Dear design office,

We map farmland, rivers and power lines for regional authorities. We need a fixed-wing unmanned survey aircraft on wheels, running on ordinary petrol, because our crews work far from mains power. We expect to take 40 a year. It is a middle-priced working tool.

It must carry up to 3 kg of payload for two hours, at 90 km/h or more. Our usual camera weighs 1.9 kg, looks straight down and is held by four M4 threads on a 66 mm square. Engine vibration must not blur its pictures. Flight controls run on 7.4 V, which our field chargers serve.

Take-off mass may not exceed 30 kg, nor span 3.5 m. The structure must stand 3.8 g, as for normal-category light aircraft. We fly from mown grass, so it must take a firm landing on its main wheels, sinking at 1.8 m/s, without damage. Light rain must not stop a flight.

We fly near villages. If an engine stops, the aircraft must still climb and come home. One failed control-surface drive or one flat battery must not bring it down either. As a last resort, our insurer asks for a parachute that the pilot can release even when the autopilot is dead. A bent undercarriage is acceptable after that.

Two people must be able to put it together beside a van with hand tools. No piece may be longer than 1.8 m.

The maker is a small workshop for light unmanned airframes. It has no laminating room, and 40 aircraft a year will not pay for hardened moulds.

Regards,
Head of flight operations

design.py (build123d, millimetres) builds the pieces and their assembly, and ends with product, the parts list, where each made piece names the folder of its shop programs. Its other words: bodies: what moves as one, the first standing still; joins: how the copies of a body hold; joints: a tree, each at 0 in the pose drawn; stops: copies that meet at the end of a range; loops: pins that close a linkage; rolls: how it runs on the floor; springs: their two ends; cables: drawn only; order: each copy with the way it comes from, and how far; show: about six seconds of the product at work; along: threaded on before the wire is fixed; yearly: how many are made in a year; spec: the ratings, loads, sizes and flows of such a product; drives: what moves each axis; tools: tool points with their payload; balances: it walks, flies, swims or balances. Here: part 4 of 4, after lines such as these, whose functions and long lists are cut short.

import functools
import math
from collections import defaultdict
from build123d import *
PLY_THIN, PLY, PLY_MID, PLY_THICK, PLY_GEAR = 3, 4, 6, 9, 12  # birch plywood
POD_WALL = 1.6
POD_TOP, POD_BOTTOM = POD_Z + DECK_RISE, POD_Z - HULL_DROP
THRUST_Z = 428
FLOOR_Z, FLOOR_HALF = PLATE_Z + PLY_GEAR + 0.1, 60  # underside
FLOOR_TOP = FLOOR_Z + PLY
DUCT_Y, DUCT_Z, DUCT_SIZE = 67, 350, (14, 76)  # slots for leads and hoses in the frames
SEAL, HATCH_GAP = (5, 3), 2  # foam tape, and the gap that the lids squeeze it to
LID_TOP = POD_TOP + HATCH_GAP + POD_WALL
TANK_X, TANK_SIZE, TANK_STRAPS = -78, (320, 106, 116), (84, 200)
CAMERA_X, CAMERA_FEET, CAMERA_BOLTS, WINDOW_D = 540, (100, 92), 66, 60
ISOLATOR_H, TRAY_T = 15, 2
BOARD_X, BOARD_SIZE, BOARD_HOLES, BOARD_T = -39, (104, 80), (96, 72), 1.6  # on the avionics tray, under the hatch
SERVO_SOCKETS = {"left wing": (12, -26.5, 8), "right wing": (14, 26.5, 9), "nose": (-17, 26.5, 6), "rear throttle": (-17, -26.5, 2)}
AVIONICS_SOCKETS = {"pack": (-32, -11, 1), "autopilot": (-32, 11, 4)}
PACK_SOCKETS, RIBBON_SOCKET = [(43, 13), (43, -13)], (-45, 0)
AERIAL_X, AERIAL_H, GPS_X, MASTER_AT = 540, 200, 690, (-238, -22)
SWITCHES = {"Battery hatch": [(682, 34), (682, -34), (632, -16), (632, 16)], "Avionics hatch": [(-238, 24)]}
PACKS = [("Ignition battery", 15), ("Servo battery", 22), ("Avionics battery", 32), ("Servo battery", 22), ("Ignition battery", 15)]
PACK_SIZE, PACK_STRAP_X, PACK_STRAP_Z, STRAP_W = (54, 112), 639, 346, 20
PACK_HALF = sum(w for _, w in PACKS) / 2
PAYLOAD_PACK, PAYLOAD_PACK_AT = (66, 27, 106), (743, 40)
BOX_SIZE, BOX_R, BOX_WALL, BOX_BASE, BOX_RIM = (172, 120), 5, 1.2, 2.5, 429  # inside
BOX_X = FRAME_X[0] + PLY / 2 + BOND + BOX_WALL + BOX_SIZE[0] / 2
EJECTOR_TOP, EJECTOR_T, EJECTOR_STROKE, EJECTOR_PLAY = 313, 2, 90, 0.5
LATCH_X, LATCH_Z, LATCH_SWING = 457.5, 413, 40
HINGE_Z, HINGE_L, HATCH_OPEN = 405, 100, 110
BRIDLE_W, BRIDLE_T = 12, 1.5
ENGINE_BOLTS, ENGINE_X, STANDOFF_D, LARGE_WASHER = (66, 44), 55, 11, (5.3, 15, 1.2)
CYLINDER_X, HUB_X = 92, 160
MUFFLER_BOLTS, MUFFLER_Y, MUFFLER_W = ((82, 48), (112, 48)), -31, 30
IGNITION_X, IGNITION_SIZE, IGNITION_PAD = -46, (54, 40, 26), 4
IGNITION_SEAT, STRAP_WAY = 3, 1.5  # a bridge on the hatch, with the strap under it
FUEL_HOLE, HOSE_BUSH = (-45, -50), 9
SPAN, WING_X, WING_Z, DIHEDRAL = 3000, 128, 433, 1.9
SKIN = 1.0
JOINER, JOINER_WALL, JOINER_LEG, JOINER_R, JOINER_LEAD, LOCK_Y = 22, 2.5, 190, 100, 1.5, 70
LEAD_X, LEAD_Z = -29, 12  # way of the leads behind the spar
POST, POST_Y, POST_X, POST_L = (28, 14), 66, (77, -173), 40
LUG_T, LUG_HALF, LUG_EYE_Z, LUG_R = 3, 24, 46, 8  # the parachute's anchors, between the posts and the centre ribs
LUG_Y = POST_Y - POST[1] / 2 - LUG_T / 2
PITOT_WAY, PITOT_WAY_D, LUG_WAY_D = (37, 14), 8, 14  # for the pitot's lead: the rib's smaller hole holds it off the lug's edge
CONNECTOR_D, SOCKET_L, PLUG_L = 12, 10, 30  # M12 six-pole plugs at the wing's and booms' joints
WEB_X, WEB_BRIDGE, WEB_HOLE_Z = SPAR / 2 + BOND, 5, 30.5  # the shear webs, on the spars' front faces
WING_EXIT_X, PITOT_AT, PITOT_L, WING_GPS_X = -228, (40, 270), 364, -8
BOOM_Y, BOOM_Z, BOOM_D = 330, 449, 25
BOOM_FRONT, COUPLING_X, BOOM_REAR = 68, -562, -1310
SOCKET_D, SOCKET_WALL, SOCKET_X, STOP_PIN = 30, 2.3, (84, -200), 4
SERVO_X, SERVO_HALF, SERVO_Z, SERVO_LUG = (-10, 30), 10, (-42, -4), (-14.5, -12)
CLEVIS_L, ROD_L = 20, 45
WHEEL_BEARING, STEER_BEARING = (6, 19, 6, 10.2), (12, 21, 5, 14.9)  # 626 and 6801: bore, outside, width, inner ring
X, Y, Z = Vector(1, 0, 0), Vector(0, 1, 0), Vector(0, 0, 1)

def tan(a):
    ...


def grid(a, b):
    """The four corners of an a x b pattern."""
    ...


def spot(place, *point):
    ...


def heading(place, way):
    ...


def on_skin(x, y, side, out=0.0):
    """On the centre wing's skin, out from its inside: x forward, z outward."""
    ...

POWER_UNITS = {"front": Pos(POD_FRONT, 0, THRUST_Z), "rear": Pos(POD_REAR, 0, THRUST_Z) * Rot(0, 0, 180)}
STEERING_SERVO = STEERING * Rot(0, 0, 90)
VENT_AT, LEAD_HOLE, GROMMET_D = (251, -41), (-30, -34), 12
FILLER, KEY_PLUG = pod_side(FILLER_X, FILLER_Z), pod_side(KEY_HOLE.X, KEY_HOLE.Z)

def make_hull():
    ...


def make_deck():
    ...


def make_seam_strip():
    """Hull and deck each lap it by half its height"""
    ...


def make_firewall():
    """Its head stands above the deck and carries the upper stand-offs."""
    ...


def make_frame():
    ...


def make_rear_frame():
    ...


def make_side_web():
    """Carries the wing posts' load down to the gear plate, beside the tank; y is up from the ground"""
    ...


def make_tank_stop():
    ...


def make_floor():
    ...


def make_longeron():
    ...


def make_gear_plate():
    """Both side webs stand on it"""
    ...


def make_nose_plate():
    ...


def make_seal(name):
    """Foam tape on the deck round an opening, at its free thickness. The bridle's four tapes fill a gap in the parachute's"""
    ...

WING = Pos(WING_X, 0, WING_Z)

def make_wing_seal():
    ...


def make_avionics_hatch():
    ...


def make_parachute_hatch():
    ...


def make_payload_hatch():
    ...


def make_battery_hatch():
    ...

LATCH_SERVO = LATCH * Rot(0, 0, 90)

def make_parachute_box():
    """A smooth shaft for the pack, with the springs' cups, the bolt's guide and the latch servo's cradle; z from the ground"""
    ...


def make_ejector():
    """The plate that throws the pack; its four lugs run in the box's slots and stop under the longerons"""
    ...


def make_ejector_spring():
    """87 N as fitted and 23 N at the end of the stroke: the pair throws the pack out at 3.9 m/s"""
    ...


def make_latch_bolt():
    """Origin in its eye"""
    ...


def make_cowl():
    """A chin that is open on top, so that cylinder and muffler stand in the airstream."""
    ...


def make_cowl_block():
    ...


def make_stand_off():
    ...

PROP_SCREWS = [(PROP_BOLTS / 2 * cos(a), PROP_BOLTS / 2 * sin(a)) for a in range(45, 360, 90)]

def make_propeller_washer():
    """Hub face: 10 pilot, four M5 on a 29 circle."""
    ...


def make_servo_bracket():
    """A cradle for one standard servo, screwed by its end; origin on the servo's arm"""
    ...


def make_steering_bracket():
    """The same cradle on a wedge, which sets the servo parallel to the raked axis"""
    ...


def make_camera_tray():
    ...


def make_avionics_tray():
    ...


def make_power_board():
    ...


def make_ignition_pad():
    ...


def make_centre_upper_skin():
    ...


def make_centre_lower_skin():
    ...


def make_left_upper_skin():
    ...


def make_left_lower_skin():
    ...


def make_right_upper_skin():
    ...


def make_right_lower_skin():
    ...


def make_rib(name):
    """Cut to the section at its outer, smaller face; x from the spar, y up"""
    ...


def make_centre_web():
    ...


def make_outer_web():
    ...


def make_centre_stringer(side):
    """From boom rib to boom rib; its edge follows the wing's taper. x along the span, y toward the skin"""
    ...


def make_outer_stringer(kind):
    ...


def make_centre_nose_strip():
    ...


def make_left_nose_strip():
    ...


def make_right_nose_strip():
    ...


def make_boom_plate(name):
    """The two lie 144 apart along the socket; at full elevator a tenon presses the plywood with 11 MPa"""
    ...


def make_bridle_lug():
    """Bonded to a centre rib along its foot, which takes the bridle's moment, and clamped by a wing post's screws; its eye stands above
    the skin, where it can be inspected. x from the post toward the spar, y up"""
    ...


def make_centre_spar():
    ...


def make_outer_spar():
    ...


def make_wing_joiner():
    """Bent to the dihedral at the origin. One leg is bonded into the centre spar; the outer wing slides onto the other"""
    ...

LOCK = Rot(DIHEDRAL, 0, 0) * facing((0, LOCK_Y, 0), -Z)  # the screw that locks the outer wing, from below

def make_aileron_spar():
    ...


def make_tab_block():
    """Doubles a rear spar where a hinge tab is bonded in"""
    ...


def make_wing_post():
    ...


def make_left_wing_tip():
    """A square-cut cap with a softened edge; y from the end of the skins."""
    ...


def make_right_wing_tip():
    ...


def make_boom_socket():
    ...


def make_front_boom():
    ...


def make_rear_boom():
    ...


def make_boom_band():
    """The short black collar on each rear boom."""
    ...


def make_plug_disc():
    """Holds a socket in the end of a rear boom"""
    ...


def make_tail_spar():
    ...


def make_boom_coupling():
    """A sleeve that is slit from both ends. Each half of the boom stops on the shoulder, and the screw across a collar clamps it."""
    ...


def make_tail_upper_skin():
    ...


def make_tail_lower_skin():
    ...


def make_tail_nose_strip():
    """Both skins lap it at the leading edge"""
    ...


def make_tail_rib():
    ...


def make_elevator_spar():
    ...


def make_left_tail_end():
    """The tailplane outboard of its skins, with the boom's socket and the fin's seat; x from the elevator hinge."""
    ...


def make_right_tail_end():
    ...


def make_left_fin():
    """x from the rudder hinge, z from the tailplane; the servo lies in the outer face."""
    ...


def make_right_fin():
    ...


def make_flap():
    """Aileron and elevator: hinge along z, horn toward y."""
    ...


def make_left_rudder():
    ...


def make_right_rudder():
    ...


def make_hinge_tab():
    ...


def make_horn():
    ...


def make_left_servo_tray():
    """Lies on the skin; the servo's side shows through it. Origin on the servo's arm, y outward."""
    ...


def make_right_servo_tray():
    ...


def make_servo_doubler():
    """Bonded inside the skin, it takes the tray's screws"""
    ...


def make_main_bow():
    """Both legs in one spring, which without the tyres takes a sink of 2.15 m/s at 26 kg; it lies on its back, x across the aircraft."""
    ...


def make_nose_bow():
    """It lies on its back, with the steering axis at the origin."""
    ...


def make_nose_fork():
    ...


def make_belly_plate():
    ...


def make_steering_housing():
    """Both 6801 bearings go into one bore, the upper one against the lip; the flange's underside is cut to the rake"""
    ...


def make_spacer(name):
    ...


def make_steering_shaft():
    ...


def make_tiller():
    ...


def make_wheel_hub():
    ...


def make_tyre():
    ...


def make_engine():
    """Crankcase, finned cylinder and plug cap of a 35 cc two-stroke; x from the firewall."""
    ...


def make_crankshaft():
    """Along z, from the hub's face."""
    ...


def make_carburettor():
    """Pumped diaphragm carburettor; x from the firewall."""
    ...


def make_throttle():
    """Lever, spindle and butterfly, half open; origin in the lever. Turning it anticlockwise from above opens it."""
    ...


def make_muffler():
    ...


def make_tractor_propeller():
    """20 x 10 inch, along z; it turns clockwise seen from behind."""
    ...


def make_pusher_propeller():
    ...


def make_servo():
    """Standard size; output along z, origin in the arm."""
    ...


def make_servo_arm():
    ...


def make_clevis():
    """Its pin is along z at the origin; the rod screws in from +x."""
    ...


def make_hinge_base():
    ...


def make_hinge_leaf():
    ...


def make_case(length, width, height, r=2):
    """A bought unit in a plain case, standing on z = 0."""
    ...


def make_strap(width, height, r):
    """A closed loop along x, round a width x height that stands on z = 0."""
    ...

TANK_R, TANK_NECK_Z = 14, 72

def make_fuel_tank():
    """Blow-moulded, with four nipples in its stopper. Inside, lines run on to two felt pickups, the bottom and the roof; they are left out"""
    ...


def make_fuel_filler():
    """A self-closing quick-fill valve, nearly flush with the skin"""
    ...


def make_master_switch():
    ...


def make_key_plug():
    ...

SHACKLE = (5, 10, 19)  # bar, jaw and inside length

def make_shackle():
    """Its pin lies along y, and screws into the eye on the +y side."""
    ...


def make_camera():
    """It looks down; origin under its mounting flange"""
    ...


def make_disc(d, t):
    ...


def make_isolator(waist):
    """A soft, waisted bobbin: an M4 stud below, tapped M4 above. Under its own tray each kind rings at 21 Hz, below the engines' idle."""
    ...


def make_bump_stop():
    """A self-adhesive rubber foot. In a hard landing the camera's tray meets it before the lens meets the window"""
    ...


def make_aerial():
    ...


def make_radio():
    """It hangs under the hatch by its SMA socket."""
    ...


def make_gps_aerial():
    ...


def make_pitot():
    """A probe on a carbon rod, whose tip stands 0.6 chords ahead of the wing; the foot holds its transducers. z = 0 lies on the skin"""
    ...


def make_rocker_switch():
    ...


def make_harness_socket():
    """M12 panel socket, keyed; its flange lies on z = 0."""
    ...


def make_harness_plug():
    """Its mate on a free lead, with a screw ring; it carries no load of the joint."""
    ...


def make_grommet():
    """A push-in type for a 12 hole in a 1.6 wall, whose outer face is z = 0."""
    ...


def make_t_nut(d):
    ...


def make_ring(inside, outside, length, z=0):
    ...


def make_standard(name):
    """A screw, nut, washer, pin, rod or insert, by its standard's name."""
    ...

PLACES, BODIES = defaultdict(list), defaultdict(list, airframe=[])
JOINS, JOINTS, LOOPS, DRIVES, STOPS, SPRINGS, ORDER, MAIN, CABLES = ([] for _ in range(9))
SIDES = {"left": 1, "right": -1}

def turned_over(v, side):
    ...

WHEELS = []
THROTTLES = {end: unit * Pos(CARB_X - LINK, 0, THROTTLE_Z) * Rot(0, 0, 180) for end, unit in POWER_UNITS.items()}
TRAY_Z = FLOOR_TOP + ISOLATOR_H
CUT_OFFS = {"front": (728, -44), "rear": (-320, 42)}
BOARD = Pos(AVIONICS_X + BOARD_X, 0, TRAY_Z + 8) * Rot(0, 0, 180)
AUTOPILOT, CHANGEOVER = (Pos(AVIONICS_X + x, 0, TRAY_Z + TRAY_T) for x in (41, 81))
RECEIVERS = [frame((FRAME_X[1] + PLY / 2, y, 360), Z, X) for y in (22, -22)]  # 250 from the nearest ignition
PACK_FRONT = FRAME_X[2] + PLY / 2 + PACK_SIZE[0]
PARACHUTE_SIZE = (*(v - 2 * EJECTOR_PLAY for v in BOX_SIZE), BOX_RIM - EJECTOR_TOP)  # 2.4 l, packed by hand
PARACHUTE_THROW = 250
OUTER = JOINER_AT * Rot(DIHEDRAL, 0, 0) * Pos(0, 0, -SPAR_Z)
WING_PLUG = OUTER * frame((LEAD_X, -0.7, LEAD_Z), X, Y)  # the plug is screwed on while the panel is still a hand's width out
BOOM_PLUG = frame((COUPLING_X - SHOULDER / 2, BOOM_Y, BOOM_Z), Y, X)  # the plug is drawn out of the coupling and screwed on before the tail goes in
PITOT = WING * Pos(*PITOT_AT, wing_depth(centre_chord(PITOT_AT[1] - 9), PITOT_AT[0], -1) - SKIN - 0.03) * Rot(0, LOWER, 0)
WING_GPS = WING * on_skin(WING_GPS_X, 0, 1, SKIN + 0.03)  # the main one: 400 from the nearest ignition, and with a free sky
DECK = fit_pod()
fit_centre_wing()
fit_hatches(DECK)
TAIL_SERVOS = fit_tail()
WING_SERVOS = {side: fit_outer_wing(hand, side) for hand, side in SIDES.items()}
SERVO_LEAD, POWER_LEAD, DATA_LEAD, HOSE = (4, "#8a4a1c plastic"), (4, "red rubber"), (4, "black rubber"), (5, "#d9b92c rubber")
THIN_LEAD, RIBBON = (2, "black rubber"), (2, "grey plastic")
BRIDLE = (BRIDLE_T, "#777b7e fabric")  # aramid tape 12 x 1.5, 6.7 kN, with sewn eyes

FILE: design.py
def lead(kind, *corners, start="airframe"):
    """Straight runs between corners, each rounded to a little over three diameters; start is the body that holds the first."""
    d, finish = kind
    corners = [Vector(p) for p in corners]
    runs = [b - a for a, b in zip(corners, corners[1:])]
    ways = [run.normalized() for run in runs]
    through = [(corners[0], ways[0])]
    for k in range(1, len(runs)):
        room = min(runs[k - 1].length * (0.95 if k == 1 else 0.49), runs[k].length * (0.95 if k == len(runs) - 1 else 0.49))
        back = min(max(3.6 * d * tan(ways[k - 1].get_angle(ways[k]) / 2), 2 * d), room)
        through += [(corners[k] - ways[k - 1] * back, ways[k - 1]), (corners[k] + ways[k] * back, ways[k])]
    through.append((corners[-1], ways[-1]))
    through = [p for p, q in zip(through, through[1:]) if (q[0] - p[0]).length > 2] + through[-1:]
    CABLES.append({"d": d, "finish": finish, "through": [["airframe" if k else start, [round(v, 1) for v in p], [round(v, 3) for v in way]] for k, (p, way) in enumerate(through)]})


def into_servo(place):
    """The last corner before a servo, and its lead's outlet."""
    return [spot(place, SERVO_X[1] + run, 0, SERVO_Z[0] + 7) for run in (19, 0)]


def on_board(x, y, height=10):
    return spot(BOARD, x, y, BOARD_T + height)


def from_plug(name, count):
    """Where the leads leave one of the board's plugs."""
    x, y, _ = SERVO_SOCKETS[name]
    return [on_board(x + 4.5 * (k - (count - 1) / 2), y) for k in range(count)]


def duct(side, z, x0, x1):
    return [(x0, side * DUCT_Y, z), (x1, side * DUCT_Y, z)]


def above(point, z):
    return (point.X, point.Y, z)


def wire_wing_and_tail(hand, side):
    *sockets, sensor = from_plug(f"{hand} wing", 5)
    exit_x, lead_z, boom_z = WING_X + WING_EXIT_X, WING_Z + LEAD_Z, BOOM_Z + 5
    inner, outer = WING_SERVOS[side]
    elevator, rudder = TAIL_SERVOS[side]
    turn_x = BOOM_REAR - 26
    ends = []  # each lead's last corners before an M12 joint, and its way on from there
    for x, pole, y, servo in ((6, 2.25, 870, outer), (1.5, -2.25, 440, inner)):
        fore = [(WING_X + LEAD_X + x, 290, lead_z), spot(WING_PLUG, pole, 0, -SOCKET_L)]
        ends.append((x, fore, [spot(WING_PLUG, pole, 0, PLUG_L), spot(OUTER, LEAD_X + pole, y, LEAD_Z), *into_servo(servo)]))
    for x, way, turn_y, servo in ((-3, 1, 410, rudder), (-7.5, -1, 292, elevator)):
        y = BOOM_Y + 5.5 * way
        fore = [(WING_X + LEAD_X + x, 290, lead_z + 3), (WING_X + LEAD_X + x, y, boom_z), (SOCKET_X[1], y, boom_z), spot(BOOM_PLUG, 2.25 * way, 0, PLUG_L)]
        ends.append((x, fore, [spot(BOOM_PLUG, 2.25 * way, 0, -SOCKET_L), (turn_x, y, BOOM_Z + 2), (turn_x, turn_y, BOOM_Z), (into_servo(servo)[0].X, turn_y, BOOM_Z), *into_servo(servo)]))
    for k, (socket, (x, fore, aft)) in enumerate(zip(sockets, ends)):
        y = 10 + 6 * k
        way = [(exit_x, y, 408), (exit_x, y, WING_Z + 9), (WING_X + LEAD_X + x, y, lead_z), *fore]
        lead(SERVO_LEAD, socket, above(socket, 380), *(turned_over(Vector(p), side) for p in way))
        lead(SERVO_LEAD, *(turned_over(Vector(p), side) for p in aft))

    # The pitot's lead joins the left plug, the wing's satellite receiver's the right one
    foot, nose_x, nose_z, over_spar = spot(PITOT, -14, 0, 0), WING_X + PITOT_WAY[0], WING_Z + PITOT_WAY[1], WING_Z + WEB_HOLE_Z
    if side > 0:
        start = [foot, above(foot, WING_Z + 10), (nose_x, 215, nose_z), (nose_x, 40, nose_z), (nose_x, 0, over_spar), (WING_X - 30, 0, over_spar)]
    else:
        start = [WING_GPS.position, above(WING_GPS.position, over_spar - 1), (WING_X - 40, -3, over_spar - 2)]
    lead(DATA_LEAD, *start, (WING_X - 120, 3 * side, WING_Z + 14), (exit_x, 3 * side, WING_Z + 9), (exit_x, 3 * side, 408), above(sensor, 380), sensor)


def wire_aircraft():
    for hand, side in SIDES.items():
        wire_wing_and_tail(hand, side)
    (throttle_socket, latch_socket, steering_socket), (rear_socket,) = from_plug("nose", 3), from_plug("rear throttle", 1)

    def from_board(socket, z):
        return [socket, above(socket, z), (socket.X, -DUCT_Y, z)]

    corner, outlet = into_servo(THROTTLES["front"])
    lead(SERVO_LEAD, *from_board(throttle_socket, 357), (corner.X, -DUCT_Y, 357), (corner.X, -40, corner.Z), corner, outlet)
    _, outlet = into_servo(STEERING_SERVO)
    lead(SERVO_LEAD, *from_board(steering_socket, 347), (outlet.X, -DUCT_Y, 347), (outlet.X, -FLOOR_HALF, outlet.Z), outlet)
    corner, outlet = into_servo(THROTTLES["rear"])
    lead(SERVO_LEAD, rear_socket, above(rear_socket, corner.Z), corner + X * 20, outlet)
    corner, outlet = into_servo(LATCH_SERVO)
    lead(SERVO_LEAD, *from_board(latch_socket, 352), (LATCH_X, -DUCT_Y, 352), (LATCH_X, corner.Y + 6, 348), corner + Y * 6, outlet)

    # Supply, along the left duct
    terminal, pack_top = LID_TOP - 17.1, FLOOR_TOP + PACK_SIZE[1]
    (switch_x, switch_y), _, (ignition_x, ignition_y), (payload_x, payload_y) = SWITCHES["Battery hatch"]
    for side, z, at in zip((1, -1), (352, 358), PACK_SOCKETS[::-1]):
        socket = on_board(*at, 11)
        lead(POWER_LEAD, (PACK_FRONT, side * 28, 384), (switch_x - 2.5, side * 28, 384), (switch_x - 2.5, side * switch_y, terminal))
        lead(POWER_LEAD, (switch_x + 2.5, side * switch_y, terminal), (switch_x + 2.5, side * switch_y, z), *duct(1, z, switch_x + 2.5, socket.X), above(socket, z), socket)
    master, top, changeover = Vector(*MASTER_AT, LID_TOP - 20), spot(AUTOPILOT, 0, 0, 16), spot(CHANGEOVER, 0, 0, 12)
    inlet, outlet = (on_board(x, y) for x, y, _ in AVIONICS_SOCKETS.values())
    lead(POWER_LEAD, (PACK_FRONT, 6, 368), (switch_x + 10, 6, 368), *duct(1, 346, switch_x + 10, master.X + 24), above(master - X * 3, 392), master - X * 3)
    lead(POWER_LEAD, master + X * 3, above(master + X * 3, 385), above(inlet, 360), inlet)
    lead(POWER_LEAD, outlet, above(outlet, top.Z + 26), (top.X - 16, outlet.Y, top.Z + 26), (top.X - 16, outlet.Y, top.Z))
    cell = Vector(*PAYLOAD_PACK_AT, FLOOR_TOP + PAYLOAD_PACK[2]) - X * 24
    lead(POWER_LEAD, cell, above(cell, terminal - 2), (PACK_FRONT, payload_y, terminal + 2), (payload_x + 3.9, payload_y, terminal + 2))
    lead(POWER_LEAD, (payload_x, payload_y + 2.4, terminal + 2), (payload_x, 46, terminal), (PACK_FRONT + 10, 46, terminal - 2), (PACK_FRONT + 10, 46, 372),
         *duct(1, 364, PACK_FRONT + 10, CAMERA_X + 20), (CAMERA_X + 20, 46, 364))

    # Signals, along the right duct
    def down_into(unit, z, x, y):
        """Back along the duct and down into one of a unit's sockets."""
        return [(unit.X + x, -DUCT_Y, z), (unit.X + x, -y, max(z + 16, unit.Z + 30)), (unit.X + x, -y, unit.Z)]

    lead(DATA_LEAD, (CAMERA_X + 25, -46, 352), (CAMERA_X + 25, -DUCT_Y, 352), (CAMERA_X - 10, -DUCT_Y, 322), *down_into(top, 322, -4, 30))
    radio_x, radio_z = AERIAL_X - 30, LID_TOP - POD_WALL - 7
    lead(DATA_LEAD, (radio_x, -16, radio_z), (radio_x, -50.5, radio_z), (radio_x, -50.5, 365), (radio_x, -DUCT_Y, 337), *down_into(top, 337, 16, 30))
    lead(DATA_LEAD, (GPS_X, 0, LID_TOP), (GPS_X, 0, 408), (GPS_X + 12, -36, 400), (GPS_X + 12, -40, 342), (GPS_X + 12, -DUCT_Y, 342), *down_into(top, 342, 6, 30))
    for receiver, z, x in zip(RECEIVERS, (327, 331), (-6, 6)):
        plug = spot(receiver, -13, 0, 3)
        lead(THIN_LEAD, plug, above(plug, z), (plug.X, -DUCT_Y, z), *down_into(changeover, z, x, 24))
    ribbon = on_board(*RIBBON_SOCKET)
    lead(RIBBON, ribbon, above(ribbon, top.Z + 20), above(changeover, top.Z + 20), changeover)
    lead(RIBBON, top + Vector(16, 12), above(top + Vector(16, 12), top.Z + 12), above(changeover + Y * 12, top.Z + 12), changeover + Y * 12)

    # Ignition: pack, switch, cut-off, module
    front, rear = (Vector(x, y, FLOOR_TOP + 8) for x, y in CUT_OFFS.values())
    (rear_x, rear_y), = SWITCHES["Avionics hatch"]
    lead(DATA_LEAD, (PACK_FRONT - 8, -46, pack_top), (PACK_FRONT - 8, -46, terminal + 2), (ignition_x, ignition_y - 2.4, terminal + 2))
    lead(DATA_LEAD, (ignition_x + 3.9, ignition_y, terminal + 2), (PACK_FRONT + 4, ignition_y, terminal + 2), (front.X - 10, front.Y, 350), (front.X - 10, front.Y, front.Z))
    lead(DATA_LEAD, (PACK_FRONT, 44, 345), (PACK_FRONT + 30, 44, 345), *duct(1, 320, PACK_FRONT + 30, rear_x + 2), (rear_x + 2, DUCT_Y - 6, 365), (rear_x + 2, rear_y, 395), (rear_x + 2, rear_y, terminal))
    lead(DATA_LEAD, (rear_x - 2, rear_y, terminal), (rear_x - 2, rear_y, 396), (rear.X + 10, rear.Y, 350), (rear.X + 10, rear.Y, rear.Z))
    lead(DATA_LEAD, front, above(front, 317), (front.X, -DUCT_Y, 317), *down_into(changeover, 317, 0, 14))
    lead(DATA_LEAD, rear, above(rear, 342), (changeover.X - 40, 46, 350), above(changeover + Y * 24, 350), changeover + Y * 24)
    for (end, unit), cut_off in zip(POWER_UNITS.items(), (front + X * 10, rear - X * 10)):
        lid, half = LID_TOP - THRUST_Z, IGNITION_SIZE[1] / 2
        foot = lid + IGNITION_SEAT + IGNITION_PAD

        def on_unit(*points):
            return [spot(unit, *p) for p in points]

        lead(DATA_LEAD, cut_off, above(cut_off, 335), *on_unit((*LEAD_HOLE, -30), (*LEAD_HOLE, foot + 14), (LEAD_HOLE[0], -half, foot + 14)))
        lead((7, "#3c3d40 rubber"), *on_unit((-27, 0, foot + IGNITION_SIZE[2]), (-27, 0, 76), (18, 0, 121), (CYLINDER_X - 41, 0, 121)))
        lead((2.5, "black rubber"), *on_unit((136, 5, 20), (136, 40, 20), (60, 40, 46), (-28, 40, 46), (-28, 40, foot + 10), (-28, half, foot + 10)))

    # Fuel: a feed to each carburettor, the filler and the vent; each end is wired onto its nipple. Inside the pod, every joint lies in the tank's own drained bay
    nipple_x, nipple_z = TANK_X + TANK_SIZE[0] + 9, FLOOR_TOP + TANK_NECK_Z
    for side, unit in zip((-1, 1), POWER_UNITS.values()):
        way = [(-75, -DUCT_Y, nipple_z + 4 - THRUST_Z), (-35, *FUEL_HOLE), (46, *FUEL_HOLE), (46, -10, FUEL_HOLE[1]), (46, -10, -26)]
        lead(HOSE, (nipple_x, side * 24, nipple_z + 6), (nipple_x, side * DUCT_Y, nipple_z + 4), *(spot(unit, *p) for p in way))
    lead(HOSE, (nipple_x, 24, nipple_z - 6), (nipple_x, 36, nipple_z - 6), spot(FILLER, 0, 0, -26), spot(FILLER, 0, 0, -14))
    lead(HOSE, (nipple_x, -24, nipple_z - 6), (*VENT_AT, nipple_z - 6), (*VENT_AT, POD_BOTTOM - 6))

    # The parachute's bridle: four tapes pass under the hatch's rear edge and lie taped to the skin, as far as the shackles on the wing's
    # lugs; the aircraft hangs level from them. An opening shock of 3.5 kN puts 1.75 on each front one. Their spare length is in the pack
    out_x, over_deck = BOX_X - BOX_SIZE[0] / 2 + 5, POD_TOP + HATCH_GAP / 2
    for side in (-1, 1):
        for x, lane in zip(POST_X, (1.5, 0.5)):
            y, crown = lane * (BRIDLE_W + 1), x + SHACKLE[2] + 1.5 * SHACKLE[0]
            over = [(WING * on_skin(u, y + (LUG_Y - y) * (131 - u) / (131 - crown), 1, SKIN + 1.8)).position for u in (131, 125, 112, 90, 60, 25, -10, -45, -85) if u > crown + 15]
            way = [(out_x, y, BOX_RIM), (out_x, y, over_deck), (WING_X + 136, y, over_deck), *over, spot(WING, crown, LUG_Y, LUG_EYE_Z)]
            lead(BRIDLE, *(turned_over(Vector(p), side) for p in way), start="parachute")


wire_aircraft()


def copies(name, piece):
    return [place * piece for place in PLACES[name]]


if __name__ == "__main__":
    assembly = Compound(children=[
        *copies("Hull", make_hull()),  # Hull
        *copies("Deck", make_deck()),  # Deck
        *copies("Centre upper skin", make_centre_upper_skin()),  # Centre upper skin
        *copies("Centre lower skin", make_centre_lower_skin()),  # Centre lower skin
        *copies("Left upper skin", make_left_upper_skin()),  # Left upper skin
        *copies("Left lower skin", make_left_lower_skin()),  # Left lower skin
        *copies("Right upper skin", make_right_upper_skin()),  # Right upper skin
        *copies("Right lower skin", make_right_lower_skin()),  # Right lower skin
        *copies("Tail upper skin", make_tail_upper_skin()),  # Tail upper skin
        *copies("Tail lower skin", make_tail_lower_skin()),  # Tail lower skin
        *copies("Centre nose strip", make_centre_nose_strip()),  # Centre nose strip
        *copies("Left nose strip", make_left_nose_strip()),  # Left nose strip
        *copies("Right nose strip", make_right_nose_strip()),  # Right nose strip
        *copies("Avionics hatch", make_avionics_hatch()),  # Avionics hatch
        *copies("Parachute hatch", make_parachute_hatch()),  # Parachute hatch
        *copies("Payload hatch", make_payload_hatch()),  # Payload hatch
        *copies("Battery hatch", make_battery_hatch()),  # Battery hatch
        *copies("Cowl", make_cowl()),  # Cowl
        *copies("Left wing tip", make_left_wing_tip()),  # Left wing tip
        *copies("Right wing tip", make_right_wing_tip()),  # Right wing tip
        *copies("Left tail end", make_left_tail_end()),  # Left tail end
        *copies("Right tail end", make_right_tail_end()),  # Right tail end
        *copies("Left fin", make_left_fin()),  # Left fin
        *copies("Right fin", make_right_fin()),  # Right fin
        *copies("Left rudder", make_left_rudder()),  # Left rudder
        *copies("Right rudder", make_right_rudder()),  # Right rudder
        *copies("Left servo tray", make_left_servo_tray()),  # Left servo tray
        *copies("Right servo tray", make_right_servo_tray()),  # Right servo tray
        *copies("Aileron", make_flap()),  # Aileron
        *copies("Elevator", make_flap()),  # Elevator
        *copies("Servo bracket", make_servo_bracket()),  # Servo bracket
        *copies("Steering bracket", make_steering_bracket()),  # Steering bracket
        *copies("Parachute box", make_parachute_box()),  # Parachute box
        *copies("Ejector", make_ejector()),  # Ejector
        *copies("Boom band", make_boom_band()),  # Boom band
        *copies("Firewall", make_firewall()),  # Firewall
        *copies("Frame", make_frame()),  # Frame
        *copies("Rear frame", make_rear_frame()),  # Rear frame
        *copies("Floor", make_floor()),  # Floor
        *copies("Longeron", make_longeron()),  # Longeron
        *copies("Gear plate", make_gear_plate()),  # Gear plate
        *copies("Nose plate", make_nose_plate()),  # Nose plate
        *copies("Side web", make_side_web()),  # Side web
        *copies("Tank stop", make_tank_stop()),  # Tank stop
        *copies("Tab block", make_tab_block()),  # Tab block
        *copies("Plug disc", make_plug_disc()),  # Plug disc
        *copies("Aileron spar", make_aileron_spar()),  # Aileron spar
        *copies("Elevator spar", make_elevator_spar()),  # Elevator spar
        *copies("Tail rib", make_tail_rib()),  # Tail rib
        *copies("Servo doubler", make_servo_doubler()),  # Servo doubler
        *copies("Centre rib", make_rib("Centre rib")),  # Centre rib
        *copies("Mid rib", make_rib("Mid rib")),  # Mid rib
        *copies("Boom rib", make_rib("Boom rib")),  # Boom rib
        *copies("End rib", make_rib("End rib")),  # End rib
        *copies("Root rib", make_rib("Root rib")),  # Root rib
        *copies("Rib A", make_rib("Rib A")),  # Rib A
        *copies("Rib B", make_rib("Rib B")),  # Rib B
        *copies("Rib C", make_rib("Rib C")),  # Rib C
        *copies("Rib D", make_rib("Rib D")),  # Rib D
        *copies("Rib E", make_rib("Rib E")),  # Rib E
        *copies("Centre web", make_centre_web()),  # Centre web
        *copies("Outer web", make_outer_web()),  # Outer web
        *copies("Upper stringer", make_centre_stringer(1)),  # Upper stringer
        *copies("Lower stringer", make_centre_stringer(-1)),  # Lower stringer
        *copies("Long stringer", make_outer_stringer("Long stringer")),  # Long stringer
        *copies("Short stringer", make_outer_stringer("Short stringer")),  # Short stringer
        *copies("Tail nose strip", make_tail_nose_strip()),  # Tail nose strip
        *copies("Seam strip", make_seam_strip()),  # Seam strip
        *copies("Cowl block", make_cowl_block()),  # Cowl block
        *copies("Ignition pad", make_ignition_pad()),  # Ignition pad
        *copies("Hinge tab", make_hinge_tab()),  # Hinge tab
        *copies("Horn", make_horn()),  # Horn
        *copies("Belly plate", make_belly_plate()),  # Belly plate
        *copies("Camera tray", make_camera_tray()),  # Camera tray
        *copies("Avionics tray", make_avionics_tray()),  # Avionics tray
        *copies("Power board", make_power_board()),  # Power board
        *copies("Centre spar", make_centre_spar()),  # Centre spar
        *copies("Boom plate", make_boom_plate("Boom plate")),  # Boom plate
        *copies("Rear boom plate", make_boom_plate("Rear boom plate")),  # Rear boom plate
        *copies("Bridle lug", make_bridle_lug()),  # Bridle lug
        *copies("Outer spar", make_outer_spar()),  # Outer spar
        *copies("Wing post", make_wing_post()),  # Wing post
        *copies("Boom coupling", make_boom_coupling()),  # Boom coupling
        *copies("Propeller washer", make_propeller_washer()),  # Propeller washer
        *copies("Wing joiner", make_wing_joiner()),  # Wing joiner
        *copies("Boom socket", make_boom_socket()),  # Boom socket
        *copies("Main bow", make_main_bow()),  # Main bow
        *copies("Nose bow", make_nose_bow()),  # Nose bow
        *copies("Stand-off", make_stand_off()),  # Stand-off
        *copies("Nose fork", make_nose_fork()),  # Nose fork
        *copies("Steering housing", make_steering_housing()),  # Steering housing
        *copies("Tiller", make_tiller()),  # Tiller
        *copies("Axle spacer", make_spacer("Axle spacer")),  # Axle spacer
        *copies("Bearing spacer", make_spacer("Bearing spacer")),  # Bearing spacer
        *copies("Steering spacer", make_spacer("Steering spacer")),  # Steering spacer
        *copies("Steering shaft", make_steering_shaft()),  # Steering shaft
        *copies("Latch bolt", make_latch_bolt()),  # Latch bolt
        *copies("Ejector spring", make_ejector_spring()),  # Ejector spring
        *copies("Wheel hub", make_wheel_hub()),  # Wheel hub
        *copies("Front boom", make_front_boom()),  # Front boom
        *copies("Rear boom", make_rear_boom()),  # Rear boom
        *copies("Tail spar", make_tail_spar()),  # Tail spar
        *copies("Tyre", make_tyre()),  # Tyre
        *copies("Engine", make_engine()),  # Engine
        *copies("Crankshaft", make_crankshaft()),  # Crankshaft
        *copies("Carburettor", make_carburettor()),  # Carburettor
        *copies("Throttle", make_throttle()),  # Throttle
        *copies("Muffler", make_muffler()),  # Muffler
        *copies("Tractor propeller", make_tractor_propeller()),  # Tractor propeller
        *copies("Pusher propeller", make_pusher_propeller()),  # Pusher propeller
        *copies("Ignition module", make_case(*IGNITION_SIZE)),  # Ignition module
        *copies("Ignition cut-off", make_case(34, 16, 8)),  # Ignition cut-off
        *copies("Servo", make_servo()),  # Servo
        *copies("Servo arm", make_servo_arm()),  # Servo arm
        *copies("Clevis", make_clevis()),  # Clevis
        *copies("Nylon clevis", make_clevis()),  # Nylon clevis
        *copies("Hinge base", make_hinge_base()),  # Hinge base
        *copies("Hinge leaf", make_hinge_leaf()),  # Hinge leaf
        *copies("Fuel tank", make_fuel_tank()),  # Fuel tank
        *copies("Fuel filler", make_fuel_filler()),  # Fuel filler
        *copies("Camera", make_camera()),  # Camera
        *copies("Camera window", make_disc(70, 2)),  # Camera window
        *copies("Isolator", make_isolator(9)),  # Isolator
        *copies("Avionics isolator", make_isolator(7)),  # Avionics isolator
        *copies("Bump stop", make_bump_stop()),  # Bump stop
        *copies("Parachute", make_case(*PARACHUTE_SIZE, BOX_R)),  # Parachute
        *copies("Shackle", make_shackle()),  # Shackle
        *copies("Servo battery", make_case(PACK_SIZE[0], PACKS[1][1], PACK_SIZE[1])),  # Servo battery
        *copies("Avionics battery", make_case(PACK_SIZE[0], PACKS[2][1], PACK_SIZE[1])),  # Avionics battery
        *copies("Payload battery", make_case(*PAYLOAD_PACK)),  # Payload battery
        *copies("Ignition battery", make_case(PACK_SIZE[0], PACKS[0][1], PACK_SIZE[1])),  # Ignition battery
        *copies("Harness socket", make_harness_socket()),  # Harness socket
        *copies("Harness plug", make_harness_plug()),  # Harness plug
        *copies("Grommet", make_grommet()),  # Grommet
        *copies("Key plug", make_key_plug()),  # Key plug
        *copies("Avionics seal", make_seal("Avionics hatch")),  # Avionics seal
        *copies("Parachute seal", make_seal("Parachute hatch")),  # Parachute seal
        *copies("Payload seal", make_seal("Payload hatch")),  # Payload seal
        *copies("Battery seal", make_seal("Battery hatch")),  # Battery seal
        *copies("Wing seal", make_wing_seal()),  # Wing seal
        *copies("Hose bush", make_ring(5.5, HOSE_BUSH - 0.1, PLY_THICK)),  # Hose bush
        *copies("Large washer M5", make_ring(*LARGE_WASHER)),  # Large washer M5
        *copies("Autopilot", make_case(50, 82, 16, 5)),  # Autopilot
        *copies("Changeover unit", make_case(22, 60, 12)),  # Changeover unit
        *copies("Receiver", make_case(26, 36, 6)),  # Receiver
        *copies("Telemetry radio", make_radio()),  # Telemetry radio
        *copies("Aerial", make_aerial()),  # Aerial
        *copies("GPS aerial", make_gps_aerial()),  # GPS aerial
        *copies("Pitot", make_pitot()),  # Pitot
        *copies("Tank strap", make_strap(TANK_SIZE[1], TANK_SIZE[2] + PLY, TANK_R)),  # Tank strap
        *copies("Battery strap", make_strap(2 * PACK_HALF, PACK_SIZE[0] + PLY, 2)),  # Battery strap
        *copies("Battery top strap", make_strap(2 * PACK_HALF, PACK_SIZE[1] + PLY, 0)),  # Battery top strap
        *copies("Payload battery strap", make_strap(PAYLOAD_PACK[1], PAYLOAD_PACK[2] + PLY, 0)),  # Payload battery strap
        *copies("Ignition strap", make_strap(IGNITION_SIZE[1], IGNITION_SIZE[2] + IGNITION_PAD + IGNITION_SEAT - STRAP_WAY, 0)),  # Ignition strap
        *copies("T-nut M3", make_t_nut(3)),  # T-nut M3
        *copies("T-nut M4", make_t_nut(4)),  # T-nut M4
        *copies("T-nut M6", make_t_nut(6)),  # T-nut M6
        *copies("Switch", make_rocker_switch()),  # Switch
        *copies("Master switch", make_master_switch()),  # Master switch
        *copies("Wheel bearing inner", make_ring(WHEEL_BEARING[0], WHEEL_BEARING[3], WHEEL_BEARING[2])),  # Wheel bearing inner
        *copies("Wheel bearing outer", make_ring(WHEEL_BEARING[3] + 0.2, WHEEL_BEARING[1], WHEEL_BEARING[2])),  # Wheel bearing outer
        *copies("Steering bearing inner", make_ring(STEER_BEARING[0], STEER_BEARING[3], STEER_BEARING[2])),  # Steering bearing inner
        *copies("Steering bearing outer", make_ring(STEER_BEARING[3] + 0.2, STEER_BEARING[1], STEER_BEARING[2])),  # Steering bearing outer
        *copies("Pushrod", make_standard("ROD M3x45")),  # Pushrod
        *copies("Short pushrod", make_standard("ROD M3x30")),  # Short pushrod
        *copies("Hinge pin", make_standard("ISO2338 2x30")),  # Hinge pin
        *copies("Wing dowel", make_standard("ISO2338 8x20")),  # Wing dowel
        *copies("Stop pin", make_standard("ISO2338 4x30")),  # Stop pin
        *copies("Insert M4", make_standard("INSERT M4x8")),  # Insert M4
        *copies("Board standoff", make_standard("STANDOFF M3x8")),  # Board standoff
        *copies("Nut M3", make_standard("ISO4032 M3")),  # Nut M3
        *copies("Locknut M4", make_standard("ISO10511 M4")),  # Locknut M4
        *copies("Locknut M6", make_standard("ISO10511 M6")),  # Locknut M6
        *copies("Washer M6", make_standard("ISO7089 M6")),  # Washer M6
        *copies("Screw 2.2x9.5", make_standard("TAPPING 2.2x9.5")),  # Screw 2.2x9.5
        *copies("Screw 2.9x9.5", make_standard("TAPPING 2.9x9.5")),  # Screw 2.9x9.5
        *copies("Screw 2.9x16", make_standard("TAPPING 2.9x16")),  # Screw 2.9x16
        *copies("Screw 2.9x19", make_standard("TAPPING 2.9x19")),  # Screw 2.9x19

        *copies("Screw M2x6", make_standard("ISO4762 M2x6")),  # Screw M2x6
        *copies("Screw M3x6", make_standard("ISO7380 M3x6")),  # Screw M3x6
        *copies("Screw M3x12", make_standard("ISO7380 M3x12")),  # Screw M3x12
        *copies("Screw M4x8", make_standard("ISO7380 M4x8")),  # Screw M4x8
        *copies("Screw M4x12", make_standard("ISO4762 M4x12")),  # Screw M4x12
        *copies("Screw M4x16", make_standard("ISO7380 M4x16")),  # Screw M4x16
        *copies("Cap screw M4x16", make_standard("ISO4762 M4x16")),  # Cap screw M4x16
        *copies("Screw M4x20", make_standard("ISO7380 M4x20")),  # Screw M4x20
        *copies("Screw M4x25", make_standard("ISO7380 M4x25")),  # Screw M4x25
        *copies("Screw M4x30", make_standard("ISO4762 M4x30")),  # Screw M4x30
        *copies("Screw M4x40", make_standard("ISO4762 M4x40")),  # Screw M4x40
        *copies("Screw M5x16", make_standard("ISO4762 M5x16")),  # Screw M5x16
        *copies("Screw M5x20", make_standard("ISO4762 M5x20")),  # Screw M5x20
        *copies("Screw M5x35", make_standard("ISO4762 M5x35")),  # Screw M5x35
        *copies("Screw M5x40", make_standard("ISO4762 M5x40")),  # Screw M5x40
        *copies("Screw M6x20", make_standard("ISO4762 M6x20")),  # Screw M6x20
        *copies("Screw M6x40", make_standard("ISO4762 M6x40")),  # Screw M6x40
        *copies("Screw M6x50", make_standard("ISO4762 M6x50")),  # Screw M6x50
        *copies("Screw M6x55", make_standard("ISO4762 M6x55")),  # Screw M6x55
    ])

GREY, BLACK = "#777b7e paint", "#232426 paint"  # two-pack, proof against petrol
AL_6061, AL_7075 = "aluminium 6061-T6", "aluminium 7075-T6"
ENGINE = "two-stroke petrol engine 35 cc 2.6 kW with Hall pickup"
CARBURETTOR = "diaphragm carburettor with throttle lever, 13 mm"
SERVO = "standard servo 7.4 V 2.5 N m 0.17 s, metal gears, with arm"
SPRING_HINGE = "half-swaged spring hinge 100 mm, opens to 110 degrees"
FOAM_TAPE = "self-adhesive closed-cell foam tape 5 x 3, proof against petrol"
PITCH = {2: 0.4, 3: 0.5, 4: 0.7, 5: 0.8, 6: 1}


def tapped(d, at, along, length, pitch=None, male=False):
    return {"male": male, "d": d, "pitch": pitch or PITCH[d], "from": list(Vector(at)), "to": list(Vector(at) + along * length)}


CLEVIS_THREADS = [tapped(3, (CLEVIS_L, 0, 0), -X, 8.5), tapped(2, (0, 0, -1.1), -Z, 1.9)]
ISOLATOR_THREADS = [tapped(4, (0, 0, ISOLATOR_H), -Z, 7), tapped(4, (0, 0, 0), -Z, 10, male=True)]


def made(folder, material, finish, threads=None):
    return {"folder": folder, "material": material, "finish": finish} | ({"threads": threads} if threads else {})


def bought(name, material, finish, grams, threads=None):
    return {"bought": name, "material": material, "finish": finish, "grams": grams} | ({"threads": threads} if threads else {})


def controls(roll=0, pitch=0, yaw=0):
    ailerons = {f"{hand} {which} aileron": -side * roll for hand, side in SIDES.items() for which in ("inner", "outer")}
    return ailerons | {f"{hand} elevator": pitch for hand in SIDES} | {f"{hand} rudder": side * yaw for hand, side in SIDES.items()} | {"nose steering": -yaw}


def engines(turns, throttle):
    return {f"{end} propeller": 360 * turns for end in POWER_UNITS} | {f"{end} throttle": throttle for end in POWER_UNITS}


product = {
    "name": "Twin-boom push-pull survey UAV",
    "yearly": 40,
    "pieces": {
        "Hull": made("hull", "ABS", GREY),
        "Deck": made("deck", "ABS", GREY),
        "Centre upper skin": made("centre_upper_skin", "ABS", GREY),
        "Centre lower skin": made("centre_lower_skin", "ABS", GREY),
        "Left upper skin": made("left_upper_skin", "ABS", GREY),
        "Left lower skin": made("left_lower_skin", "ABS", GREY),
        "Right upper skin": made("right_upper_skin", "ABS", GREY),
        "Right lower skin": made("right_lower_skin", "ABS", GREY),
        "Tail upper skin": made("tail_upper_skin", "ABS", GREY),
        "Tail lower skin": made("tail_lower_skin", "ABS", GREY),
        "Centre nose strip": made("centre_nose_strip", "ABS", "white plastic"),
        "Left nose strip": made("left_nose_strip", "ABS", "white plastic"),
        "Right nose strip": made("right_nose_strip", "ABS", "white plastic"),
        "Avionics hatch": made("avionics_hatch", "PA12", GREY),
        "Parachute hatch": made("parachute_hatch", "PA12", GREY),
        "Payload hatch": made("payload_hatch", "PA12", GREY),
        "Battery hatch": made("battery_hatch", "PA12", GREY),
        "Cowl": made("cowl", "PA12", GREY),
        "Left wing tip": made("left_wing_tip", "PA12", GREY),
        "Right wing tip": made("right_wing_tip", "PA12", GREY),
        "Left tail end": made("left_tail_end", "PA12", GREY),
        "Right tail end": made("right_tail_end", "PA12", GREY),
        "Left fin": made("left_fin", "PA12", GREY),
        "Right fin": made("right_fin", "PA12", GREY),
        "Left rudder": made("left_rudder", "PA12", GREY),
        "Right rudder": made("right_rudder", "PA12", GREY),
        "Left servo tray": made("left_servo_tray", "PA12", GREY),
        "Right servo tray": made("right_servo_tray", "PA12", GREY),
        "Aileron": made("flap", "PA12", GREY),
        "Elevator": made("flap", "PA12", GREY),
        "Servo bracket": made("servo_bracket", "PA12", "white plastic"),
        "Steering bracket": made("steering_bracket", "PA12", "white plastic"),
        "Parachute box": made("parachute_box", "PA12", "white plastic"),
        "Ejector": made("ejector", "PA12", "white plastic"),
        "Boom band": made("boom_band", "PA12", BLACK),
        "Firewall": made("firewall", "plywood", BLACK),
        "Frame": made("frame", "plywood", "plywood"),
        "Rear frame": made("rear_frame", "plywood", "plywood"),
        "Floor": made("floor", "plywood", "plywood"),
        "Longeron": made("longeron", "plywood", "plywood"),
        "Gear plate": made("gear_plate", "plywood", "plywood"),
        "Nose plate": made("nose_plate", "plywood", "plywood"),
        "Side web": made("side_web", "plywood", "plywood"),
        "Tank stop": made("tank_stop", "plywood", "plywood"),
        "Tab block": made("tab_block", "plywood", "plywood"),
        "Plug disc": made("plug_disc", "plywood", "plywood"),
        "Aileron spar": made("aileron_spar", "plywood", "plywood"),
        "Elevator spar": made("elevator_spar", "plywood", "plywood"),
        "Tail rib": made("tail_rib", "plywood", "plywood"),
        "Servo doubler": made("servo_doubler", "plywood", "plywood"),
        "Centre rib": made("centre_rib", "plywood", "plywood"),
        "Mid rib": made("mid_rib", "plywood", "plywood"),
        "Boom rib": made("boom_rib", "plywood", "plywood"),
        "End rib": made("end_rib", "plywood", "plywood"),
        "Root rib": made("root_rib", "plywood", "plywood"),
        "Rib A": made("rib_a", "plywood", "plywood"),
        "Rib B": made("rib_b", "plywood", "plywood"),
        "Rib C": made("rib_c", "plywood", "plywood"),
        "Rib D": made("rib_d", "plywood", "plywood"),
        "Rib E": made("rib_e", "plywood", "plywood"),
        "Centre web": made("centre_web", "plywood", "plywood"),
        "Outer web": made("outer_web", "plywood", "plywood"),
        "Upper stringer": made("upper_stringer", "plywood", "plywood"),
        "Lower stringer": made("lower_stringer", "plywood", "plywood"),
        "Long stringer": made("long_stringer", "spruce", "spruce"),
        "Short stringer": made("short_stringer", "spruce", "spruce"),
        "Tail nose strip": made("tail_nose_strip", "spruce", "spruce"),
        "Seam strip": made("seam_strip", "spruce", "spruce"),
        "Cowl block": made("cowl_block", "beech", "beech"),
        "Ignition pad": made("ignition_pad", "foam", "black foam"),
        "Hinge tab": made("hinge_tab", "phenolic laminate", "black plastic"),
        "Horn": made("horn", "phenolic laminate", "black plastic"),
        "Belly plate": made("belly_plate", "phenolic laminate", "black plastic"),
        "Camera tray": made("camera_tray", "aluminium 5052-H32", "aluminium"),
        "Avionics tray": made("avionics_tray", "aluminium 5052-H32", "aluminium"),
        "Power board": made("power_board", "FR4", "green plastic"),
        "Centre spar": made("centre_spar", AL_7075, "aluminium"),
        "Boom plate": made("boom_plate", AL_7075, "aluminium"),
        "Rear boom plate": made("rear_boom_plate", AL_7075, "aluminium"),
        "Bridle lug": made("bridle_lug", AL_7075, "aluminium"),
        "Outer spar": made("outer_spar", AL_6061, "aluminium"),
        "Wing post": made("wing_post", AL_6061, "aluminium"),
        "Boom coupling": made("boom_coupling", AL_6061, "aluminium"),
        "Propeller washer": made("propeller_washer", AL_6061, "aluminium"),
        "Wing joiner": made("wing_joiner", AL_6061, "aluminium", [tapped(4, spot(LOCK, 0, 0, JOINER / 2), heading(LOCK, -Z), JOINER)]),
        "Boom socket": made("boom_socket", AL_6061, BLACK),
        "Main bow": made("main_bow", AL_7075, GREY),
        "Nose bow": made("nose_bow", AL_7075, "#4a4d50 paint"),
        "Stand-off": made("stand_off", AL_6061, "aluminium"),
        "Nose fork": made("nose_fork", AL_6061, "aluminium"),
        "Steering housing": made("steering_housing", AL_6061, "aluminium"),
        "Tiller": made("tiller", AL_6061, "aluminium"),
        "Axle spacer": made("axle_spacer", AL_6061, "aluminium"),
        "Bearing spacer": made("bearing_spacer", AL_6061, "aluminium"),
        "Steering spacer": made("steering_spacer", AL_6061, "aluminium"),
        "Steering shaft": made("steering_shaft", "stainless steel 303", "stainless steel"),
        "Latch bolt": made("latch_bolt", "stainless steel 304", "stainless steel"),
        "Ejector spring": made("ejector_spring", "spring steel", "zinc steel"),
        "Wheel hub": made("wheel_hub", "PA6", "#d8d8d2 plastic"),
        "Front boom": bought("carbon tube 25 x 22, roll-wrapped, cut to 629", "carbon fibre", BLACK, 108),
        "Rear boom": bought("carbon tube 25 x 23, roll-wrapped, cut to 747", "carbon fibre", BLACK, 87),
        "Tail spar": bought("carbon tube 16 x 14, roll-wrapped, cut to 634", "carbon fibre", "black plastic", 46),
        "Tyre": bought("foam-filled rubber tyre 100 x 28", "rubber", "#3a3a3a rubber", 70),
        "Engine": bought(ENGINE, "aluminium", "#2b2c30 paint", 640, [*(tapped(5, (x, MUFFLER_Y, z), Y, 13) for x, z in MUFFLER_BOLTS), *(tapped(4, (ENGINE_X, y, 0), X, 12) for y in (-15, 15))]),
        "Crankshaft": bought(ENGINE, "steel", "steel", 220, [tapped(5, (x, y, 0), -Z, 13) for x, y in PROP_SCREWS]),
        "Carburettor": bought(CARBURETTOR, "aluminium", "#4a4b4d paint", 85),
        "Throttle": bought(CARBURETTOR, "brass", "brass", 6),
        "Muffler": bought("side muffler for a 35 cc engine, two outlets", "aluminium", "#38342f paint", 125),
        "Tractor propeller": bought("beech propeller 20 x 10", "beech", "#b9824f paint", 95),
        "Pusher propeller": bought("beech pusher propeller 20 x 10", "beech", "#b9824f paint", 95),
        "Ignition module": bought("CDI ignition module 4.8-8.4 V 0.6 A", "aluminium", "#303236 paint", 120),
        "Ignition cut-off": bought("opto-coupled ignition cut-off 4.8-8.4 V 3 A", "ABS", "black plastic", 12),
        "Servo": bought(SERVO, "aluminium", "black plastic", 56),
        "Servo arm": bought(SERVO, "aluminium", "black plastic", 5),
        "Clevis": bought("clevis M3 with M2 pin thread", "steel", "zinc steel", 3, CLEVIS_THREADS),
        "Nylon clevis": bought("nylon clevis M3 with M2 pin thread", "PA6", "black plastic", 0.5, CLEVIS_THREADS),
        "Hinge base": bought(SPRING_HINGE, "stainless steel", GREY, 26),
        "Hinge leaf": bought(SPRING_HINGE, "stainless steel", GREY, 20),
        "Fuel tank": bought("petrol tank 3.6 l with stopper and two pickups", "HDPE", "white plastic", 280),
        "Fuel filler": bought("self-closing quick-fill fuel valve, 16 mm panel hole", "aluminium", GREY, 12),
        "Camera": bought("aerial survey camera with 50 mm lens, 9-15 V 16 W", "aluminium", BLACK, 1900, [tapped(4, (x, y, 0), Z, 8) for x, y in grid(CAMERA_BOLTS, CAMERA_BOLTS)]),
        "Camera window": bought("optical glass disc 70 x 2", "glass", "clear", 19),
        "Isolator": bought("waisted rubber isolator 15 x 15 M4, 8.5 N/mm", "rubber", "black rubber", 5, ISOLATOR_THREADS),
        "Avionics isolator": bought("waisted silicone gel isolator 15 x 15 M4, 1.2 N/mm", "silicone", "white rubber", 5, ISOLATOR_THREADS),
        "Parachute": bought("packed recovery parachute for 27 kg, in its bag, with pilot chute and bridle", "fabric", "#e06a1c fabric", 950),
        "Shackle": bought("D-shackle 5 mm, 8 kN", "stainless steel", "stainless steel", 13, [tapped(5, (0, SHACKLE[1] / 2, 0), Y, SHACKLE[0])]),
        "Servo battery": bought("lithium polymer battery 7.4 V 6000 mAh with protection and thermistor", "plastic", "blue plastic", 295),
        "Avionics battery": bought("lithium polymer battery 7.4 V 9000 mAh with protection and thermistor", "plastic", "blue plastic", 430),
        "Payload battery": bought("lithium polymer battery 11.1 V 5800 mAh with protection, thermistor and 3 A fuse", "plastic", "red plastic", 420),
        "Ignition battery": bought("lithium polymer battery 7.4 V 3500 mAh with protection and thermistor", "plastic", "blue plastic", 170),
        "Harness socket": bought("keyed six-pole M12 panel socket, 5 A a pole", "PA6", "black plastic", 5, [tapped(CONNECTOR_D, (0, 0, 9), -Z, 7, 1, True)]),
        "Harness plug": bought("keyed six-pole M12 plug with screw ring, 5 A a pole", "PA6", "black plastic", 8, [tapped(CONNECTOR_D, (0, 0, 2.5), Z, 6.5, 1)]),
        "Grommet": bought("rubber grommet for a 12 mm hole", "rubber NBR", "black rubber", 1),
        "Key plug": bought("rubber blanking plug for a 6 mm hole", "rubber NBR", "black rubber", 0.3),
        "Avionics seal": bought(FOAM_TAPE, "foam", "black foam", 1),
        "Parachute seal": bought(FOAM_TAPE, "foam", "black foam", 1.5),
        "Payload seal": bought(FOAM_TAPE, "foam", "black foam", 1.2),
        "Battery seal": bought(FOAM_TAPE, "foam", "black foam", 1.4),
        "Wing seal": bought(FOAM_TAPE, "foam", "black foam", 0.3),
        "Hose bush": bought("rubber sleeve 5.5 x 9 x 9", "rubber NBR", "black rubber", 0.5),
        "Large washer M5": bought("large washer ISO 7093 M5", "steel", "zinc steel", 1.5),
        "Autopilot": bought("autopilot with inertial unit, compass and barometer, 6-15 V 3 W", "ABS", "black plastic", 75),
        "Changeover unit": bought("servo changeover unit with fail-safe, 14 channels, 5 V 0.1 A", "ABS", "black plastic", 22),
        "Receiver": bought("serial control receiver 2.4 GHz 5 V 0.1 A", "ABS", "black plastic", 9),
        "Telemetry radio": bought("telemetry radio 900 MHz 6-15 V 4 W, SMA socket", "aluminium", "aluminium", 35, [tapped(6.35, (0, 0, 8), -Z, 8, 0.706, True)]),
        "Aerial": bought("whip aerial 900 MHz, SMA plug", "plastic", "#9a9a98 plastic", 18, [tapped(6.35, (0, 0, 0), Z, 7, 0.706)]),
        "GPS aerial": bought("satellite receiver with aerial 5 V 0.1 A", "ABS", "white plastic", 30),
        "Pitot": bought("pitot-static probe on a 400 mm carbon rod, with pressure transducers 5 V", "aluminium", BLACK, 30),
        "Tank strap": bought("hook-and-loop strap 20 mm", "fabric", "black fabric", 6),
        "Battery strap": bought("hook-and-loop strap 20 mm", "fabric", "black fabric", 6),
        "Battery top strap": bought("hook-and-loop strap 20 mm", "fabric", "black fabric", 6),
        "Payload battery strap": bought("hook-and-loop strap 20 mm", "fabric", "black fabric", 5),
        "Ignition strap": bought("hook-and-loop strap 20 mm", "fabric", "black fabric", 6),
        "T-nut M3": bought("pronged T-nut M3", "steel", "zinc steel", 1, [tapped(3, (0, 0, -1.2), Z, 9.2)]),
        "T-nut M4": bought("pronged T-nut M4", "steel", "zinc steel", 2, [tapped(4, (0, 0, -1.2), Z, 9.2)]),
        "T-nut M6": bought("pronged T-nut M6", "steel", "zinc steel", 4, [tapped(6, (0, 0, -1.2), Z, 9.2)]),
        "Switch": bought("sealed rocker switch IP67, 16 A at 14 V, for a 19 x 12.7 hole", "PA6", "black plastic", 6),
        "Master switch": bought("sealed master switch IP67 under a screw cap, 10 A at 14 V, 16 mm panel hole", "PA6", "black plastic", 20),
        "Wheel bearing inner": {"bought": "BEARING 626"},
        "Wheel bearing outer": {"bought": "BEARING 626"},
        "Steering bearing inner": {"bought": "BEARING 6801"},
        "Steering bearing outer": {"bought": "BEARING 6801"},
        "Pushrod": {"bought": "ROD M3x45"},
        "Short pushrod": {"bought": "ROD M3x30"},
        "Hinge pin": {"bought": "ISO2338 2x30"},
        "Wing dowel": {"bought": "ISO2338 8x20"},
        "Stop pin": {"bought": "ISO2338 4x30"},
        "Insert M4": {"bought": "INSERT M4x8"},
        "Board standoff": {"bought": "STANDOFF M3x8"},
        "Bump stop": {"bought": "FOOT 16x13"},
        "Nut M3": {"bought": "ISO4032 M3"},
        "Locknut M4": {"bought": "ISO10511 M4"},
        "Locknut M6": {"bought": "ISO10511 M6"},
        "Washer M6": {"bought": "ISO7089 M6"},
        "Screw 2.2x9.5": {"bought": "TAPPING 2.2x9.5"},
        "Screw 2.9x9.5": {"bought": "TAPPING 2.9x9.5"},
        "Screw 2.9x16": {"bought": "TAPPING 2.9x16"},
        "Screw 2.9x19": {"bought": "TAPPING 2.9x19"},
        "Screw M2x6": {"bought": "ISO4762 M2x6"},
        "Screw M3x6": {"bought": "ISO7380 M3x6"},
        "Screw M3x12": {"bought": "ISO7380 M3x12"},
        "Screw M4x8": {"bought": "ISO7380 M4x8"},
        "Screw M4x12": {"bought": "ISO4762 M4x12"},
        "Screw M4x16": {"bought": "ISO7380 M4x16"},
        "Cap screw M4x16": {"bought": "ISO4762 M4x16"},
        "Screw M4x20": {"bought": "ISO7380 M4x20"},
        "Screw M4x25": {"bought": "ISO7380 M4x25"},
        "Screw M4x30": {"bought": "ISO4762 M4x30"},
        "Screw M4x40": {"bought": "ISO4762 M4x40"},
        "Screw M5x16": {"bought": "ISO4762 M5x16"},
        "Screw M5x20": {"bought": "ISO4762 M5x20"},
        "Screw M5x35": {"bought": "ISO4762 M5x35"},
        "Screw M5x40": {"bought": "ISO4762 M5x40"},
        "Screw M6x20": {"bought": "ISO4762 M6x20"},
        "Screw M6x40": {"bought": "ISO4762 M6x40"},
        "Screw M6x50": {"bought": "ISO4762 M6x50"},
        "Screw M6x55": {"bought": "ISO4762 M6x55"},
    },
    "bodies": dict(BODIES),
    "joins": JOINS,
    "joints": JOINTS,
    "loops": LOOPS,
    "stops": STOPS,
    "springs": SPRINGS,
    "drives": DRIVES,
    "rolls": {"along": [1, 0, 0], "wheels": WHEELS},
    "balances": True,  # it flies
    "tools": [{"on": "Camera tray-1", "at": [CAMERA_X, 0, TRAY_Z], "payload_kg": 3}],
    "cables": CABLES,
    "order": ORDER + MAIN,
    "show": [
        {"move": engines(2, -30) | controls(20, 25, 25), "seconds": 1, "steady": True},
        {"move": engines(4, -30) | controls(-20, -25, -25), "seconds": 1.2, "steady": True},
        {"move": engines(7, 37) | controls() | {"roll": 150}, "seconds": 1, "steady": True},
        {"move": engines(12, 37) | controls(0, 20) | {"roll": 900}, "seconds": 1.4, "steady": True},
        {"move": engines(13, -37) | controls() | {"roll": 1100, "parachute latch servo": LATCH_SWING}, "seconds": 0.7},
        {"move": {"parachute hatch": HATCH_OPEN}, "seconds": 0.3},
        {"move": {"ejector": EJECTOR_STROKE}, "seconds": 0.15, "steady": True},
        {"move": {"parachute": PARACHUTE_THROW}, "seconds": 0.4, "steady": True},
    ],
    "spec": {"grams": 20000, "size": [None, SPAN, None], "volts": 7.4, "run_hours": 2},
}
